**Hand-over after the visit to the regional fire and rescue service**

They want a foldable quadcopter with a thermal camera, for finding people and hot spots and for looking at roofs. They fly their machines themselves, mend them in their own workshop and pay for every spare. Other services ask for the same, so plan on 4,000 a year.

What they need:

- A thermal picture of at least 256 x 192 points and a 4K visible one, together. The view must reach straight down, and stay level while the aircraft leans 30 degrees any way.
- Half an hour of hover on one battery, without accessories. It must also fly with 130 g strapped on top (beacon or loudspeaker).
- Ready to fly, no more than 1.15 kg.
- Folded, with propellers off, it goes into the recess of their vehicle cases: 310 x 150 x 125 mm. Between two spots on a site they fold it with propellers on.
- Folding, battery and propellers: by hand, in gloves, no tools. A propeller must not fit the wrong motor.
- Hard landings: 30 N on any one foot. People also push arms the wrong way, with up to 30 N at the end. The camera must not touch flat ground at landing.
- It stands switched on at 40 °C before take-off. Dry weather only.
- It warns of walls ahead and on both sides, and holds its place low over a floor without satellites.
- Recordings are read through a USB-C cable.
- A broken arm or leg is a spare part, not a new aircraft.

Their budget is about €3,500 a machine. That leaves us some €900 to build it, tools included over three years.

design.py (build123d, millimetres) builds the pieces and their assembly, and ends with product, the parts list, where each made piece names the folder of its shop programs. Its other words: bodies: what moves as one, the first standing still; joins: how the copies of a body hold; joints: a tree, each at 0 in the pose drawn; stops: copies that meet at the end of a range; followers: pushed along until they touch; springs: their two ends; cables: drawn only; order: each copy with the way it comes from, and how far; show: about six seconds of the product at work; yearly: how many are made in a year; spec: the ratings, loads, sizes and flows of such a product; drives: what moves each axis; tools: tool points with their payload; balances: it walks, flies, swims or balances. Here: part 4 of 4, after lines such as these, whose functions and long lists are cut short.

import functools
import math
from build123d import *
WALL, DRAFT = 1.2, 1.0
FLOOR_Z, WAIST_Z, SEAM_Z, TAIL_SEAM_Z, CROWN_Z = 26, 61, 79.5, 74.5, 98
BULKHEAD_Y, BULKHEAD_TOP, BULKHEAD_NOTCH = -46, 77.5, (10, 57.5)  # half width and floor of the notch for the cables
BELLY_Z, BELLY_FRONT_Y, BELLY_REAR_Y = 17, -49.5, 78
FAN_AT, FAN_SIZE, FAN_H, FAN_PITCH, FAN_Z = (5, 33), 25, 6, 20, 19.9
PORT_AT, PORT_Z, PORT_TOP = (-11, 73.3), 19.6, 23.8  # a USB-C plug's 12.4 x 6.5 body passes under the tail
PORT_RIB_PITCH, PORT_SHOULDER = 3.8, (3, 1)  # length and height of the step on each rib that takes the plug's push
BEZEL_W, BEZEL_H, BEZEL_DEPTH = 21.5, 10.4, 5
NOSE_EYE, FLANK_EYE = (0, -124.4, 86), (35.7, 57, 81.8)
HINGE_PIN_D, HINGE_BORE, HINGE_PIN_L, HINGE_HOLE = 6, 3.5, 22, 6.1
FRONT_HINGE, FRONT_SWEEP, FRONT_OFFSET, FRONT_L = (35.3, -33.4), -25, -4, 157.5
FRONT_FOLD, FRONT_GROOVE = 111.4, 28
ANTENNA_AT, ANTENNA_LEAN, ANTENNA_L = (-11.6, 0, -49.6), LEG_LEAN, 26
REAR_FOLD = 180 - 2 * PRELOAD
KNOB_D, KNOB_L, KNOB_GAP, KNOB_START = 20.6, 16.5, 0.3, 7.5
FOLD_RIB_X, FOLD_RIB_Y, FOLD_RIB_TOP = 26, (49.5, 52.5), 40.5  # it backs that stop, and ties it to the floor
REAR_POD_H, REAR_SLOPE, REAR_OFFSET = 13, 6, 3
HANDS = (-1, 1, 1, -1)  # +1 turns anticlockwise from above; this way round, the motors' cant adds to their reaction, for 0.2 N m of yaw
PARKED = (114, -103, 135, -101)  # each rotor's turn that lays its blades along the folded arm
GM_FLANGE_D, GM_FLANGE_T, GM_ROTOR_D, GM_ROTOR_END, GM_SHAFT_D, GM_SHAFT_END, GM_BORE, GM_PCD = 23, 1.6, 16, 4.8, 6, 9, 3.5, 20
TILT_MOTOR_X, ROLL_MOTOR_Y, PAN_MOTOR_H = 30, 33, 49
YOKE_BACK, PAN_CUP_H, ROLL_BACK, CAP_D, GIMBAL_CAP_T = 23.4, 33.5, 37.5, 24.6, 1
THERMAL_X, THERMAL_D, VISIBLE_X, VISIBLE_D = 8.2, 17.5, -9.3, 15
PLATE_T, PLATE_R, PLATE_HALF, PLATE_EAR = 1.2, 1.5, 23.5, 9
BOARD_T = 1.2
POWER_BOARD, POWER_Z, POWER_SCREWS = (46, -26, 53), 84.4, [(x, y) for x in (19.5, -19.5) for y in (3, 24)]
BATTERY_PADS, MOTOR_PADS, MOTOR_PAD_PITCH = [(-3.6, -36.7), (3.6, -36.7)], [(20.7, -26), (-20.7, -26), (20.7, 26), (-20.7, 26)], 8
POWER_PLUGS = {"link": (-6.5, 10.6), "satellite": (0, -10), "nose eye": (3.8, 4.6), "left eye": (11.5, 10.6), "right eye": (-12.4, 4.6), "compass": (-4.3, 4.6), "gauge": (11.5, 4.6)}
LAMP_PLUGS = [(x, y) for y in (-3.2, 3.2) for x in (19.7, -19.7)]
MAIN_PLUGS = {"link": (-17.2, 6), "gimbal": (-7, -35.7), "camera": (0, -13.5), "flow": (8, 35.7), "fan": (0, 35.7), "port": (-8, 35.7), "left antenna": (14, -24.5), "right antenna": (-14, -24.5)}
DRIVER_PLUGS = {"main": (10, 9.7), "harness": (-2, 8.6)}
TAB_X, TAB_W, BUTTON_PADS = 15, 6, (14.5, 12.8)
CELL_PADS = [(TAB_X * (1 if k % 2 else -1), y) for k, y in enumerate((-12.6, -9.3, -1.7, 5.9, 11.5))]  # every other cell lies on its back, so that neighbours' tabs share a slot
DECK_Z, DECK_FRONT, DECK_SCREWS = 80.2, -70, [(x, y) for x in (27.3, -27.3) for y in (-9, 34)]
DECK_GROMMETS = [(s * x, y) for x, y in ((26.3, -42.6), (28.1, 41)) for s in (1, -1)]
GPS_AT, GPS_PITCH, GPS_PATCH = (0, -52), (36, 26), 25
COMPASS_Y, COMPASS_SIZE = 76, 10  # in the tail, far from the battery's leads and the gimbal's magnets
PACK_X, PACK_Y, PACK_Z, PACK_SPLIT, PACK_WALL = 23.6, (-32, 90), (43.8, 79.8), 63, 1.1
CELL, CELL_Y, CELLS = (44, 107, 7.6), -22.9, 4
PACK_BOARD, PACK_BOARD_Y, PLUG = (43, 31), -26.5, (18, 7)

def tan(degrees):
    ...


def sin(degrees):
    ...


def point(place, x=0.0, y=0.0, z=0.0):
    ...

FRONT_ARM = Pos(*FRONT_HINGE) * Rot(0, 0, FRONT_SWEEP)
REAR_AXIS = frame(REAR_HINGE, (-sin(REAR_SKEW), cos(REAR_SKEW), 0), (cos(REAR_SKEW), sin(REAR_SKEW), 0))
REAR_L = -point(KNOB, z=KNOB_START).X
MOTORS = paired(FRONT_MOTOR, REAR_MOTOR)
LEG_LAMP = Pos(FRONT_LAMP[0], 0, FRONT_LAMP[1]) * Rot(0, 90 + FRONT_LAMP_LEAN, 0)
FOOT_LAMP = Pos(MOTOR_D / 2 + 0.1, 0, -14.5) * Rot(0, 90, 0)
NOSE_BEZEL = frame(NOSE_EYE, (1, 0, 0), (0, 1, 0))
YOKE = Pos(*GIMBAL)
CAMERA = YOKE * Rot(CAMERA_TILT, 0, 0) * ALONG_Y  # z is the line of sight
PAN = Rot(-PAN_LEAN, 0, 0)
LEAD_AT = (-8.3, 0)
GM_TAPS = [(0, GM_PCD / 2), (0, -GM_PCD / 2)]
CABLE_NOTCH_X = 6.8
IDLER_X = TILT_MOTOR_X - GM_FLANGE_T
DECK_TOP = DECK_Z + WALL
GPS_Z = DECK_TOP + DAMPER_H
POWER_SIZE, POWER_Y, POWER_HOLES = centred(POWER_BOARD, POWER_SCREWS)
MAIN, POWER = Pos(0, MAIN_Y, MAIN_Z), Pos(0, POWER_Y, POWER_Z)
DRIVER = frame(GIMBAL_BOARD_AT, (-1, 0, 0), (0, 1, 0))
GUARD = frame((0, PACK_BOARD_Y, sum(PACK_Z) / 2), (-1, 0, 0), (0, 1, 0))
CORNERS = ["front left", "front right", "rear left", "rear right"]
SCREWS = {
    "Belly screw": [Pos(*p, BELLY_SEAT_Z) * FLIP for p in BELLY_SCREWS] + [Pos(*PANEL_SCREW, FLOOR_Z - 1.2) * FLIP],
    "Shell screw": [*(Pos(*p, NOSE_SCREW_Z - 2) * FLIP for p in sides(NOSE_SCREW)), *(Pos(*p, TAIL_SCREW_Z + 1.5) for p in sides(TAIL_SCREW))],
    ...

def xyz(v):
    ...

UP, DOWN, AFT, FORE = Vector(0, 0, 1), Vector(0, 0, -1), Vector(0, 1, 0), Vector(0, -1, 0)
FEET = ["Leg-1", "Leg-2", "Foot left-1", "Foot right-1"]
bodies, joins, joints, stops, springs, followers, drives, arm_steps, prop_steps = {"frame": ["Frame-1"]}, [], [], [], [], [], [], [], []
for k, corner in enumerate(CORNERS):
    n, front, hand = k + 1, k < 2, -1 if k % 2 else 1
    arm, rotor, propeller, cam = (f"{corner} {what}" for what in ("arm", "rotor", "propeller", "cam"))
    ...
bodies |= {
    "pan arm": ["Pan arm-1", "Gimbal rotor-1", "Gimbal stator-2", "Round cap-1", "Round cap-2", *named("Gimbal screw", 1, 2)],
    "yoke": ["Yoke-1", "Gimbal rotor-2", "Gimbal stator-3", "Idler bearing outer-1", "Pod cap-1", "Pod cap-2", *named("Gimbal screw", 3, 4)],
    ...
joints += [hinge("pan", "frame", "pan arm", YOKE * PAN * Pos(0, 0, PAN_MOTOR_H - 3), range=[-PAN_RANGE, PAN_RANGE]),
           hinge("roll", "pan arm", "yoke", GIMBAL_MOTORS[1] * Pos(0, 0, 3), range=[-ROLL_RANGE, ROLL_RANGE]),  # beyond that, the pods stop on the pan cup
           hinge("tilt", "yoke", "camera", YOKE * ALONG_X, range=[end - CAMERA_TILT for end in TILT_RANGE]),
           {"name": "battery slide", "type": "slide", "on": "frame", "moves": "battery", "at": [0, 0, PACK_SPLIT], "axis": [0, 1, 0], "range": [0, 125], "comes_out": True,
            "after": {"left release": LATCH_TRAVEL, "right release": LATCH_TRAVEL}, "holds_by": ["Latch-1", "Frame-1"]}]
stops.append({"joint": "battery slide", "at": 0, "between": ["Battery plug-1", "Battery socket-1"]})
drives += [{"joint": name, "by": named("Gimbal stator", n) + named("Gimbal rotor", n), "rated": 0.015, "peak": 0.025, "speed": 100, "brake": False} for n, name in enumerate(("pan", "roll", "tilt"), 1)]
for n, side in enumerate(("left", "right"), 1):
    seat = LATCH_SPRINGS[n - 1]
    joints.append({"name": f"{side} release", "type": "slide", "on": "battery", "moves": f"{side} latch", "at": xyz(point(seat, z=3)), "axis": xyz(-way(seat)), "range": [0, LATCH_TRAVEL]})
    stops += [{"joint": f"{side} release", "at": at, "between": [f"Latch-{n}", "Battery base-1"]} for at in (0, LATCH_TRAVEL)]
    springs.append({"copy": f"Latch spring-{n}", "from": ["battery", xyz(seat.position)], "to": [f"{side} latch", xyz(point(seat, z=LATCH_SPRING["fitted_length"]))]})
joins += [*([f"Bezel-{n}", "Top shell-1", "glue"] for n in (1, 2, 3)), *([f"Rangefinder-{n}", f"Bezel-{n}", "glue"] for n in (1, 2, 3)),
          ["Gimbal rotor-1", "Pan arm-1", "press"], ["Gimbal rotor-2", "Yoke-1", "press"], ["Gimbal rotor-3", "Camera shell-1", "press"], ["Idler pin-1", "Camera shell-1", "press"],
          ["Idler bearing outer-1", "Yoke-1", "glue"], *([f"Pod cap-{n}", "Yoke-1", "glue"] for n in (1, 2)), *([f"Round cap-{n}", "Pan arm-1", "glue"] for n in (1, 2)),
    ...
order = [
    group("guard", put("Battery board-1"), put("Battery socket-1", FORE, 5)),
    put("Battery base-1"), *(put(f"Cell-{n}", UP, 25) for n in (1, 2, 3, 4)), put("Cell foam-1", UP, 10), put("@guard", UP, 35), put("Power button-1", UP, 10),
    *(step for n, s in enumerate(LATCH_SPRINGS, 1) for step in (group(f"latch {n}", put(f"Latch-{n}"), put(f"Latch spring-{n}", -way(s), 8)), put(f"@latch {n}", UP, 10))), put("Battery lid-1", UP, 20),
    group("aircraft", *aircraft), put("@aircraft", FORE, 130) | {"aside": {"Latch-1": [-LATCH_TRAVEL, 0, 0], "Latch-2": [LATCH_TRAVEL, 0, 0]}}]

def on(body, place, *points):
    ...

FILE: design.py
def lead(d, finish, stations):
    """A cable along stations of (body, point), with each corner bent to four diameters where there is room."""
    points = [p for _, p in stations]
    ways = [(b - a).normalized() for a, b in zip(points, points[1:])]
    needs = [0, *(4 * d * tan(u.get_angle(v) / 2) for u, v in zip(ways, ways[1:])), 0]
    shares = [min(1, ((b - a).length - 0.1) / max(p + q, 0.01)) for a, b, p, q in zip(points, points[1:], needs, needs[1:])]
    through = [(stations[0][0], points[0], ways[0])]
    for k, (body, p) in enumerate(stations[1:-1], 1):
        back = needs[k] * min(shares[k - 1], shares[k])
        through += [(body, p - ways[k - 1] * back, ways[k - 1]), (body, p + ways[k] * back, ways[k])] if back > 0.3 else [(body, p, (ways[k - 1] + ways[k]).normalized())]
    through.append((stations[-1][0], points[-1], ways[-1]))
    return {"d": d, "finish": finish, "through": [[body, xyz(p), xyz(v)] for body, p, v in through]}


def strand(stations, angle, r):
    """The way of one wire in a bundle, r from its middle."""
    ways = [(b[1] - a[1]).normalized() for a, b in zip(stations, stations[1:])]
    aside, moved = ways[0].cross(Vector(0.3, 1, 0)).normalized().rotate(Axis((0, 0, 0), ways[0]), angle) * r, []
    for (body, p), u, v in zip(stations, [ways[0], *ways], [*ways, ways[-1]]):
        mitre = (u + v).normalized()
        moved.append((body, p + aside - u * (aside.dot(mitre) / u.dot(mitre))))
        aside -= mitre * (2 * aside.dot(mitre))
    return moved


def cores(count, finish, stations, d=0.5):
    return [lead(d, finish, strand(stations, 360 * k / count, d / 2 / sin(180 / count))) for k in range(count)]


# Rails: the cells give 15.4 V, 9 A in hover and 28 A at full throttle, through the battery board's 40 A fuse and its cut-off transistors in the plus line, the blade plug and two 2.5 mm2 wires to the power board.
# That makes 12 V 1 A for the gimbal board and 5 V 3 A for the main board, radio, cameras, sensors, lamps and fan; main and gimbal board make their own 3.3 V.
# Rotor motors: four sensorless controllers on the power board, 3.4 A in hover and held to 10 A by a shunt in each phase, by three soldered 0.5 mm2 thin-wall FEP wires through each arm and its hinge. They have no brakes.
# Gimbal motors, their Hall sensors and the camera's inertial sensor: the gimbal board, whose three drivers bear 2.5 A each, by a harness of fine wires through the hollow shafts.
# Cameras: a bundle of micro-coaxial wires through the same shafts to the video processor. Both harnesses end in plugs 2.3 x 1.4 mm in section, which pass the shafts lengthwise.
# The processor records to the main board's flash, which is read through the port; a coaxial lead runs from that to the antenna in each front leg.
# Lamps: one switch and four sockets on the power board. Fan: a switch on the main board, which also takes the flow sensor and the port.
# Satellite module, compass, three rangefinders and battery gauge each have a socket on the power board, whose link takes them and the throttles to the main board.
# Leads to lamps, sensors, cameras and fan have several cores, and the cells' tabs are 6 mm wide: each is drawn as one round wire. The gimbal's harnesses are wrapped in cloth tape, which is not drawn
# Stop: a radio command, which goes straight to the flight controller, disarms the motors, and the battery's power button opens its cut-off transistors.
WORLD, OVER_BOARD, OVER_PADS, UNDER_TRAY = Location(), 94.8, 91, 39.6
PLUG_H, SIDE_PLUG_Z, SIDE_PLUG_L = BOARD_T + 6.3, BOARD_T + 1.6, 4.4  # JST SH, mated: upright, and lying
RED, WIRE, FINE = "red rubber", "black rubber", "#b8741a plastic"
fixed = functools.partial(on, "frame", WORLD)
into_power = lambda plug: on("frame", POWER, (*POWER_PLUGS[plug], OVER_BOARD - POWER_Z), (*POWER_PLUGS[plug], PLUG_H))


def into_side(board, at, out, run=3.0):
    """The last stretch to a lying socket whose mouth faces out."""
    return on("frame", board, *((at[0] + out[0] * s, at[1] + out[1] * s, SIDE_PLUG_Z) for s in (SIDE_PLUG_L + run, SIDE_PLUG_L)))


cables = []
for k, corner in enumerate(CORNERS):
    front, hand, arm = k < 2, -1 if k % 2 else 1, f"{corner} arm"
    motor = MOTORS[k - k % 2]
    sided = lambda stations: [(body, Vector(hand * p.X, p.Y, p.Z)) for body, p in stations]
    if front:
        notch = FRONT_OFFSET - 3.9
        trunk = [*on(arm, motor, (LEAD_AT[0], 0, 4.6), (LEAD_AT[0], 0, -3.7), (-22, 0, -3.7)), *on(arm, FRONT_ARM, (28, FRONT_OFFSET - 1, 66.3), (14, notch, 67.6), (0, notch, 67.6)),
                 *fixed((28, -38.8, 67.6), (14.5, -38.8, 67.6), (14.5, -39.5, 51), (*DECK_GROMMETS[0], 51), (*DECK_GROMMETS[0], OVER_PADS), (25, -28, OVER_PADS))]  # the loop pays out the 16 mm that folding draws
        lamp = on(arm, motor, tuple(LEG_LAMP.position), (4.5, 0.8, -11.8), (3.5, 0.8, -3.7))
    else:
        trunk = [*on(arm, motor, (LEAD_AT[0], 0, 4.6), (LEAD_AT[0], 0, -6.5), (-22, 0, -4.8), (25 - REAR_L, REAR_OFFSET, 4.5)), *on(arm, REAR_AXIS, (0, 0, KNOB_START + 0.5), (0, 0, -HINGE_PIN_L)),
                 *fixed(tuple(point(REAR_AXIS, z=-29.5)), (6.5, 58, 37.5), (26.9, FOLD_RIB_Y[1] + 3.5, 37.5), (*DECK_GROMMETS[2], 70), (*DECK_GROMMETS[2], DECK_Z + 4))]
        lamp = on(arm, motor, tuple(FOOT_LAMP.position + (0, 0, -1.6)), (5.3, 0, -16.1), (5, 0, -6.5))
    pad_x, pad_y = MOTOR_PADS[k - k % 2]
    for phase in (-1, 0, 1):
        x, y = pad_x, POWER_Y + pad_y + phase * MOTOR_PAD_PITCH
        arch = [] if front else [(28.6, (y + DECK_GROMMETS[2][1]) / 2, OVER_PADS)]
        cables.append(lead(1.3, WIRE, sided([*strand(trunk, 120 * phase, 0.77), *fixed(*arch, (x, y, OVER_PADS), (x, y, POWER_Z + BOARD_T))])))
    socket = into_side(POWER, LAMP_PLUGS[k - k % 2], (1, 0))
    cables.append(lead(0.8, RED, sided([*lamp, *strand(trunk, 60, 1.2)[2:], *fixed((27, -6, 90) if front else (27, 38, 90)), *socket])))
    if front:
        foot, (x, y) = point(Pos(*ANTENNA_AT) * Rot(0, ANTENNA_LEAN, 0), z=ANTENNA_L), MAIN_PLUGS["left antenna"]
        cables.append(lead(0.8, "grey rubber", sided([*on(arm, motor, tuple(foot), (3.3, -0.8, -10.7), (2.5, -0.8, -3.7)), *strand(trunk, 180, 1.2)[2:-5], *fixed((11.8, -38.5, 70), (11.8, -39, 47), (23, -39, 47), (23, -39, UNDER_TRAY)),
                                                      *on("frame", MAIN, (x + 7, y, BOARD_T + 1.7), (x, y, BOARD_T + 1.7))])))

plug_y, under_power, loop_y, riser_y, over_notch = PACK_Y[0] - 9, POWER_Z - 1.35, PACK_Y[0] - 19.6, BULKHEAD_Y + 3, BULKHEAD_NOTCH[1] + 4
cables += [lead(2.6, finish, fixed((x, plug_y, PACK_SPLIT - 1.5), (x, loop_y, PACK_SPLIT - 1.5), (x, loop_y, under_power), (x, POWER_Y + y, under_power))) for (x, y), finish in zip(BATTERY_PADS, (RED, WIRE))]
aft_of_main = lambda plug: into_side(MAIN, MAIN_PLUGS[plug], (0, 1), 4)
cables += [
    lead(0.8, "white rubber", [*fixed((0, plug_y, PACK_SPLIT + 2), (0, -46, PACK_SPLIT + 2), (0, -46, under_power), (0, -30, under_power), (0, -30, OVER_BOARD)), *into_power("gauge")]),
    *cores(4, "grey rubber", [*into_power("link")[::-1], *fixed((-14, 22, OVER_BOARD), (-29.3, 16, 91), (-29.3, 13.5, 76)), *into_side(MAIN, MAIN_PLUGS["link"], (-1, 0), 4.6)]),
    lead(1, WIRE, [*fixed((6, GPS_AT[1] + 15, GPS_Z + PLATE_T), (6, GPS_AT[1] + 15, OVER_BOARD)), *into_power("satellite")]),
    lead(0.8, WIRE, [*fixed((0, COMPASS_Y - COMPASS_SIZE / 2, DECK_TOP + 0.6), (0, 62, DECK_TOP + 0.6), (-2, 50, 93), (-3, 36, OVER_BOARD)), *into_power("compass")]),
    lead(0.8, WIRE, [*on("frame", NOSE_BEZEL, (0, 0, BEZEL_DEPTH + 2.4), (0, 0, 14)), *fixed((0, -100, OVER_BOARD), (14, -70, OVER_BOARD), (14, -20, OVER_BOARD)), *into_power("nose eye")]),
    *(lead(0.8, WIRE, [*fixed((s * (FLANK_EYE[0] - BEZEL_DEPTH - 2.4), 54, FLANK_EYE[2] + 1.5), (s * 24.6, 54, FLANK_EYE[2] + 1.5), (s * 24.6, 54, 90.5), (s * 12, 50, 93.5)), *into_power(plug)]) for s, plug in ((1, "left eye"), (-1, "right eye"))),
    lead(0.8, RED, [*fixed((0, FAN_AT[1] + FAN_SIZE / 2, FAN_Z + 3), (0, 51, FAN_Z + 3)), *aft_of_main("fan")]),
    lead(0.8, WIRE, [*fixed((5.5, 51, BELLY_Z + WALL + 4)), *aft_of_main("flow")]),
    lead(1, WIRE, [*fixed(*((PORT_AT[0] + PORT_RIB_PITCH / 2, y, PORT_Z + 0.5) for y in (PORT_AT[1] - 5, 63.5)), (-5.5, 57.5, PORT_Z + 0.5), (-5.5, 51, PORT_Z + 0.5)), *aft_of_main("port")]),
    *cores(4, WIRE, [*into_side(MAIN, MAIN_PLUGS["gimbal"], (0, -1), 10)[::-1], *fixed((-7, riser_y, over_notch), (-7, -49.5, over_notch), (-10, -49.5, 78.1)), *into_side(DRIVER, DRIVER_PLUGS["main"], (0, 1))]),
    lead(0.5, RED, on("battery", WORLD, (0, 87.3, PACK_SPLIT + 4), (0, 87.3, 78.3), (-21.9, 87.3, 78.3), (-21.9, CELL_Y + 2, 78.3)) + on("battery", GUARD, (BUTTON_PADS[0] + 2, 16.5, 3.6), (*BUTTON_PADS, 3.4), (*BUTTON_PADS, BOARD_T)))]  # in the corner beside the foam
for k in range(CELLS):
    level = PACK_Z[0] + PACK_WALL + (k + 0.5) * CELL[2] - sum(PACK_Z) / 2
    for x, y in CELL_PADS[k:k + 2]:
        cables.append(lead(0.3, "copper", on("battery", GUARD, (x, level, CELL_Y - PACK_BOARD_Y), (x, level, 3), (x, y, 2.2), (x, y, BOARD_T))))


def gimbal_way(x, deep=0.0):
    """Over the bay's wall, down the pan shaft, round to the roll shaft and along it: x beside their axes, and deep further from the caps."""
    cup, back = PAN_CUP_H + 2 + deep, ROLL_BACK - 1.9 - deep
    entry = [*fixed((x, -66, 77 + deep)), *on("frame", YOKE * PAN, (x, 8, PAN_MOTOR_H + 6), (x, deep - 0.4, PAN_MOTOR_H + 6), (x, deep - 0.4, PAN_MOTOR_H + 1))]
    pan = [*on("pan arm", YOKE * PAN, (x, deep - 0.4, PAN_MOTOR_H - GM_SHAFT_END + 1), (x, deep - 0.4, cup), (CABLE_NOTCH_X + x, 6, cup), (CABLE_NOTCH_X + x, 16.5, cup)),
           *on("pan arm", YOKE, (CABLE_NOTCH_X + x, back, 17), (CABLE_NOTCH_X - 0.3, back, 7), (x, back, deep - 0.4), (x, ROLL_MOTOR_Y - 2, deep - 0.4))]
    side, z = math.copysign(1, x), deep - 0.4
    yoke = on("yoke", YOKE, (x, YOKE_BACK + 2, z), (x, YOKE_BACK - 0.9, z), *((side * u, y, z) for u, y in ((20.5, YOKE_BACK - 0.9), (23.3, 19.7), (23.3, 16.4), (30.8, 16.4), (30.8, -0.6))))
    return entry, pan, yoke


from_driver = lambda x: on("frame", DRIVER, (DRIVER_PLUGS["harness"][0] + x, DRIVER_PLUGS["harness"][1] + 1.3, BOARD_T + 1.2), (DRIVER_PLUGS["harness"][0] + x, 16, BOARD_T + 1.2))
cables += [lead(0.3, FINE, [*from_driver(-x), *fixed((x, -66, 76)), *on("frame", YOKE * PAN, (x, 9, PAN_MOTOR_H + 3.5), (x, y, PAN_MOTOR_H + 3.5), (x, y, PAN_MOTOR_H))]) for x, y in ((1.9, 2.6), (2.2, 2.4), (2.5, 2.1))]
entry, pan, yoke = gimbal_way(0.7, 0.8)
to_roll = [*from_driver(-1), *entry, *pan[:-3], *on("pan arm", YOKE, (CABLE_NOTCH_X - 0.3, 34.8, 4.5), (CABLE_NOTCH_X - 0.3, ROLL_MOTOR_Y, 4.5))]
entry, pan, yoke = gimbal_way(0.7)
to_tilt = [*from_driver(0), *entry, *pan, *yoke[:-1], *on("yoke", YOKE, (31.1, 6, -0.4), (TILT_MOTOR_X, 4.6, -0.4))]
cables += cores(3, FINE, to_roll, 0.3) + cores(3, FINE, to_tilt, 0.3)
entry, pan, yoke = gimbal_way(-0.5, 0.95)
cables.append(lead(0.7, FINE, [*from_driver(1.5), *entry, *pan, *yoke, *on("yoke", YOKE, (2 - IDLER_X, -0.6, 0.55)), *on("camera", CAMERA, (-21, 0.6, 0), (VISIBLE_X - 6.5, 1.5, 0))]))  # the inertial sensor
entry, pan, yoke = gimbal_way(-0.5)
video = [*on("frame", MAIN, (MAIN_PLUGS["camera"][0] + 3, MAIN_PLUGS["camera"][1], BOARD_T + 1.4), (7, MAIN_PLUGS["camera"][1], BOARD_T + 1.4)),
         *fixed((7, riser_y, 38), (7, riser_y, over_notch), (7, -51.5, over_notch), (7, -51.5, 77.5)), *entry, *pan, *yoke, *on("yoke", YOKE, (2 - IDLER_X, -0.6, -0.4))]
cables += [lead(1.2, WIRE, [*video, *on("camera", CAMERA, (-21, -0.4, 0), (VISIBLE_X - 6.5, -1.5, 0))]),
           lead(0.7, WIRE, on("camera", CAMERA, (VISIBLE_X, 0, -2), (VISIBLE_X, 0, -6), (THERMAL_X - 7.5, 0, -6)))]  # the bundle's branch to the thermal core

DARK, GREY, BLACK, ANODISED, PAINTED = "#343436 plastic", "#6f7072 plastic", "#1c1c1e plastic", "#3a3a3d anodised aluminium", "#333335 paint"


def made(folder, material, finish, **more):
    return {"folder": folder, "material": material, "finish": finish, **more}


def bought(name, finish, material, grams, **more):
    return {"bought": name, "finish": finish, "material": material, "grams": grams, **more}


def handed(name, material, finish):
    return {f"{name} {side}": made(f"{name} {side}".lower().replace(" ", "_"), material, finish) for side in ("left", "right")}


def spun(turns, more=(0, 0, 0, 0)):
    return {f"{corner} spin": 360 * turns * hand + angle for corner, hand, angle in zip(CORNERS, HANDS, more)}


# The camera is levelled for landing, and then clears the ground by 7 mm.
looks = [{"tilt": 65}, {"tilt": -45, "pan": 25}, {"tilt": 0, "pan": -25, "roll": 25}]
show = [*({"move": spun(3 * n) | look, "seconds": 1.3, "steady": True} for n, look in enumerate(looks, 1)), {"move": spun(11, PARKED) | {"pan": 0, "roll": 0}, "seconds": 1.1},
        *({"move": {f"{end} {side} fold": angle for side in ("left", "right")}, "seconds": 0.8} for end, angle in (("rear", REAR_FOLD), ("front", FRONT_FOLD), ("front", 0), ("rear", 0)))]

# A landing at 3 g on one foot (five times an arm's full thrust), a hand that swings an arm against its stop, and a thumb on a propeller's hub
loads = [*({"on": FEET[k], "newtons": 30, "way": xyz(UP)} for k in (0, 2)),
         *({"joint": f"{corner} {joint}", "newtons": newtons} for corner in CORNERS for joint, newtons in (("fold", 30), ("release", 20)))]

OUTRUNNER = "frameless brushless outrunner motor 2008, 12N14P, 900 rpm/V, 15.4 V, 150 W"
GIMBAL_MOTOR = "brushless gimbal motor 1603 with hollow shaft, bearings and Hall angle sensor, 12 V 3 W"
IDLER_BEARING = "ball bearing MR106ZZ 6x10x3"
TAPPED = [{"male": False, "d": 1.6, "pitch": 0.35, "from": [*p, 0], "to": [*p, GM_FLANGE_T]} for p in GM_TAPS]
SCREW_SIZES = {"Cover screw": "TAPPING 2x5", "Power screw": "TAPPING 2x5", "Module screw": "ISO7045 M1.6x4", "Motor screw": "ISO7045 M2x6", "Leg screw": "ISO7045 M2x12", "Camera screw": "ISO7045 M1.6x5", "Gimbal screw": "ISO7045 M1.6x4", "Pan screw": "ISO7045 M1.6x3"}
product = {
    "name": "Folding quadcopter with thermal camera",
    "yearly": 4000,
    "pieces": {
        "Frame": made("frame", "PA6-GF30", DARK),
        "Top shell": made("top_shell", "PC-ABS", GREY),
        "Belly cover": made("belly_cover", "PC-ABS", DARK),
        **handed("Side cover", "PC-ABS", DARK),
        "Bezel": made("bezel", "PC-ABS", GREY),
        "Rangefinder": bought("infrared time-of-flight rangefinder module with a stored I2C address of its own, 5 V 0.3 W", "#20242e plastic", "PC", 2),
        **handed("Front arm", "PA6-GF30", DARK), **handed("Rear arm", "PA6-GF30", DARK), **handed("Rear strip", "PA6-GF30", DARK), **handed("Foot", "PA6-GF30", DARK),
        "Front strip": made("front_strip", "PA6-GF30", DARK),
        "Leg": made("leg", "PA6-GF30", DARK),
        "Antenna": bought("printed antenna 2.4 and 5.8 GHz with coaxial lead", "green plastic", "FR4", 1),
        "Lamp lens": made("lamp_lens", "PC", "#2c2c30 plastic"),  # smoked, and lets the light through
        "Lamp": bought("LED lamp module 5 V 0.2 W", "white plastic", "FR4", 0.2),
        **{f"{end} hinge flange": made(f"{end.lower()}_flange", "stainless steel 420", "stainless steel") for end in ("Front", "Rear")},
        "Hinge cam": made("hinge_cam", "stainless steel 420", "stainless steel"),
        "Hinge pin": made("hinge_pin", "stainless steel 303", "stainless steel"),
        "Hinge spring": made("hinge_spring", "spring steel", "steel"),
        **{f"{end} hinge bush": made(f"{end.lower()}_bush", "phosphor bronze", "bronze") for end in ("Upper", "Lower")},
        "Hinge shim": made("hinge_shim", "acetal (POM)", BLACK),
        "Hinge clip": {"bought": "DIN6799 5"},
        "Motor base": made("motor_base", "aluminium 6061-T6", ANODISED),
        "Bell": made("bell", "aluminium 6061-T6", ANODISED),
        "Motor shaft": made("motor_shaft", "stainless steel 420", "stainless steel"),
        "Stator": bought(OUTRUNNER, "copper", "electrical steel M270-35A", 14),
        "Magnet ring": bought(OUTRUNNER, "steel", "mild steel S235", 8.5),
        "Motor bearing outer": {"bought": "BEARING 683"}, "Motor bearing inner": {"bought": "BEARING 683"},
        "Shaft shim": bought("wave spring washer 3.1 x 5, 0.7 high free, 4 N at 0.3", "steel", "spring steel", 0.03),
        "Shaft clip": {"bought": "DIN6799 2.3"},
        "Grommet": made("grommet", "silicone", "black rubber"),
        "Cross pin": bought("coiled spring pin ISO 8750 1.2 x 8", "steel", "stainless spring steel 301", 0.05),
        "Propeller spring": made("propeller_spring", "stainless steel 304", "stainless steel"),
        **{f"Propeller {part}": made(f"propeller {part}".replace(" ", "_"), "PA6-GF30", DARK) for part in ("hub", "cap", "hub clockwise", "cap clockwise")},
        "Blade pin": made("blade_pin", "stainless steel 304", "stainless steel", set=True),
        "Blade anticlockwise": made("blade_anticlockwise", "PA6-GF30", DARK),
        "Blade clockwise": made("blade_clockwise", "PA6-GF30", DARK),
        "Bay panel": made("bay_panel", "PC-ABS", BLACK),
        "Damper plate": made("damper_plate", "aluminium 5052-H32", ANODISED),
        "Cable bush": made("cable_bush", "silicone", "black rubber"),
        "Damper": made("damper", "silicone", "black rubber"),
        "Pan arm": made("pan_arm", "aluminium A380", PAINTED),
        "Yoke": made("yoke", "aluminium A380", PAINTED),
        "Camera shell": made("camera_shell", "aluminium A380", PAINTED),
        "Camera face": made("camera_face", "aluminium A380", PAINTED),
        "Pod cap": made("pod_cap", "PC-ABS", DARK),
        "Round cap": made("round_cap", "PC-ABS", DARK),
        "Gimbal stator": bought(GIMBAL_MOTOR, ANODISED, "aluminium 6061-T6", 4.5, threads=TAPPED),
        "Gimbal rotor": bought(GIMBAL_MOTOR, "steel", "mild steel S235", 3),

        "Idler bearing outer": bought(IDLER_BEARING, "steel", "bearing steel 100Cr6", 0.5), "Idler bearing inner": bought(IDLER_BEARING, "steel", "bearing steel 100Cr6", 0.3),
        "Idler pin": made("idler_pin", "stainless steel 303", "stainless steel"),
        "Stop pin": bought("grooved pin ISO 8741 2 x 6", "steel", "stainless steel 303", 0.15),
        "Thermal core": bought("uncooled thermal camera core 256 x 192 with lens, 5 V 0.5 W", BLACK, "aluminium 6061-T6", 12),
        "Visible camera": bought("4K camera module with lens and inertial sensor, 5 V 1 W", BLACK, "PC", 7),
        "Thermal window": bought("germanium window 12.5 x 0.7", "#4a4656 glass", "glass", 0.5),
        "Camera window": bought("coated glass window 9.5 x 0.7", "#23252c glass", "glass", 0.1),
        **{f"{name} board": made(f"{name.lower()}_board", "FR4", "green plastic") for name in ("Main", "Power", "Gimbal", "Battery")},
        "Processor": bought("video processor with memory, BGA 14 x 14, 5 V 4 W", BLACK, "bakelite", 0.8),
        "Radio module": bought("video and control link module 2.4 and 5.8 GHz, two antennas, 26 dBm, 20 Mbit/s, LGA 14 x 14, 5 V 2.5 W", "steel", "FR4", 1),
        "Thermal pad": bought("thermal gap pad 14 x 14 x 1.5", "#8fa6c0 rubber", "silicone", 0.8),  # drawn squeezed by a fifth
        "Heat sink": made("heat_sink", "aluminium 6063-T6", "aluminium"),
        "Fan": bought("fan 25 x 25 x 6, 5 V 0.5 W", BLACK, "PBT-GF30", 4),
        "Flow sensor": bought("optical flow camera with infrared height sensor, 5 V 0.2 W", BLACK, "PC", 1.5),
        "Port": bought("USB-C socket on its carrier", "steel", "FR4", 1.2),
        "Battery tray": made("battery_tray", "PC-ABS V0", BLACK),
        "Deck": made("deck", "PC-ABS V0", BLACK),
        "Satellite module": bought("GNSS receiver module with 25 mm patch antenna and inertial sensor, 5 V 0.3 W", "#c8b48c plastic", "FR4", 16),
        "Compass": bought("three-axis magnetometer module 10 x 10, 5 V 0.01 W", "green plastic", "FR4", 0.3),
        "Battery socket": bought("blade battery socket, 4 poles, 40 A", BLACK, "PBT-GF30", 3),
        "Battery plug": bought("blade battery plug, 4 poles, 40 A", BLACK, "PBT-GF30", 2),
        "Battery base": made("battery_base", "PC-ABS V0", DARK),
        "Battery lid": made("battery_lid", "PC-ABS V0", DARK),
        "Cell": bought("lithium polymer pouch cell 3.85 V 5000 mAh, 7.6 x 44 x 107, tabs 6 wide and 30 apart", "aluminium", "aluminium 1050-H14", 73),
        "Cell foam": made("cell_foam", "foam", "black rubber"),
        "Power button": bought("sealed push switch 8 x 8, 24 V 50 mA", BLACK, "PA6", 0.5),
        "Latch": made("latch", "acetal (POM)", DARK),
        "Latch spring": made("latch_spring", "stainless steel 304", "stainless steel"),
        **{name: {"bought": SCREW_SIZES.get(name, "TAPPING 2x6"), "finish": "blackened steel"} for name in SCREWS}},  # the machine screws have a locking patch
    "bodies": bodies, "joins": joins, "joints": joints, "stops": stops, "springs": springs, "followers": followers, "drives": drives, "cables": cables, "order": order,
    "tools": [{"on": "Top shell-1", "at": [0, 0, CROWN_Z], "payload_kg": 0.13}],  # an accessory strapped to the crown
    "balances": True,
    "show": show,
    "spec": {"grams": 1000, "volts": 15.4, "watts": 135, "run_hours": 0.5, "loads": loads},
}
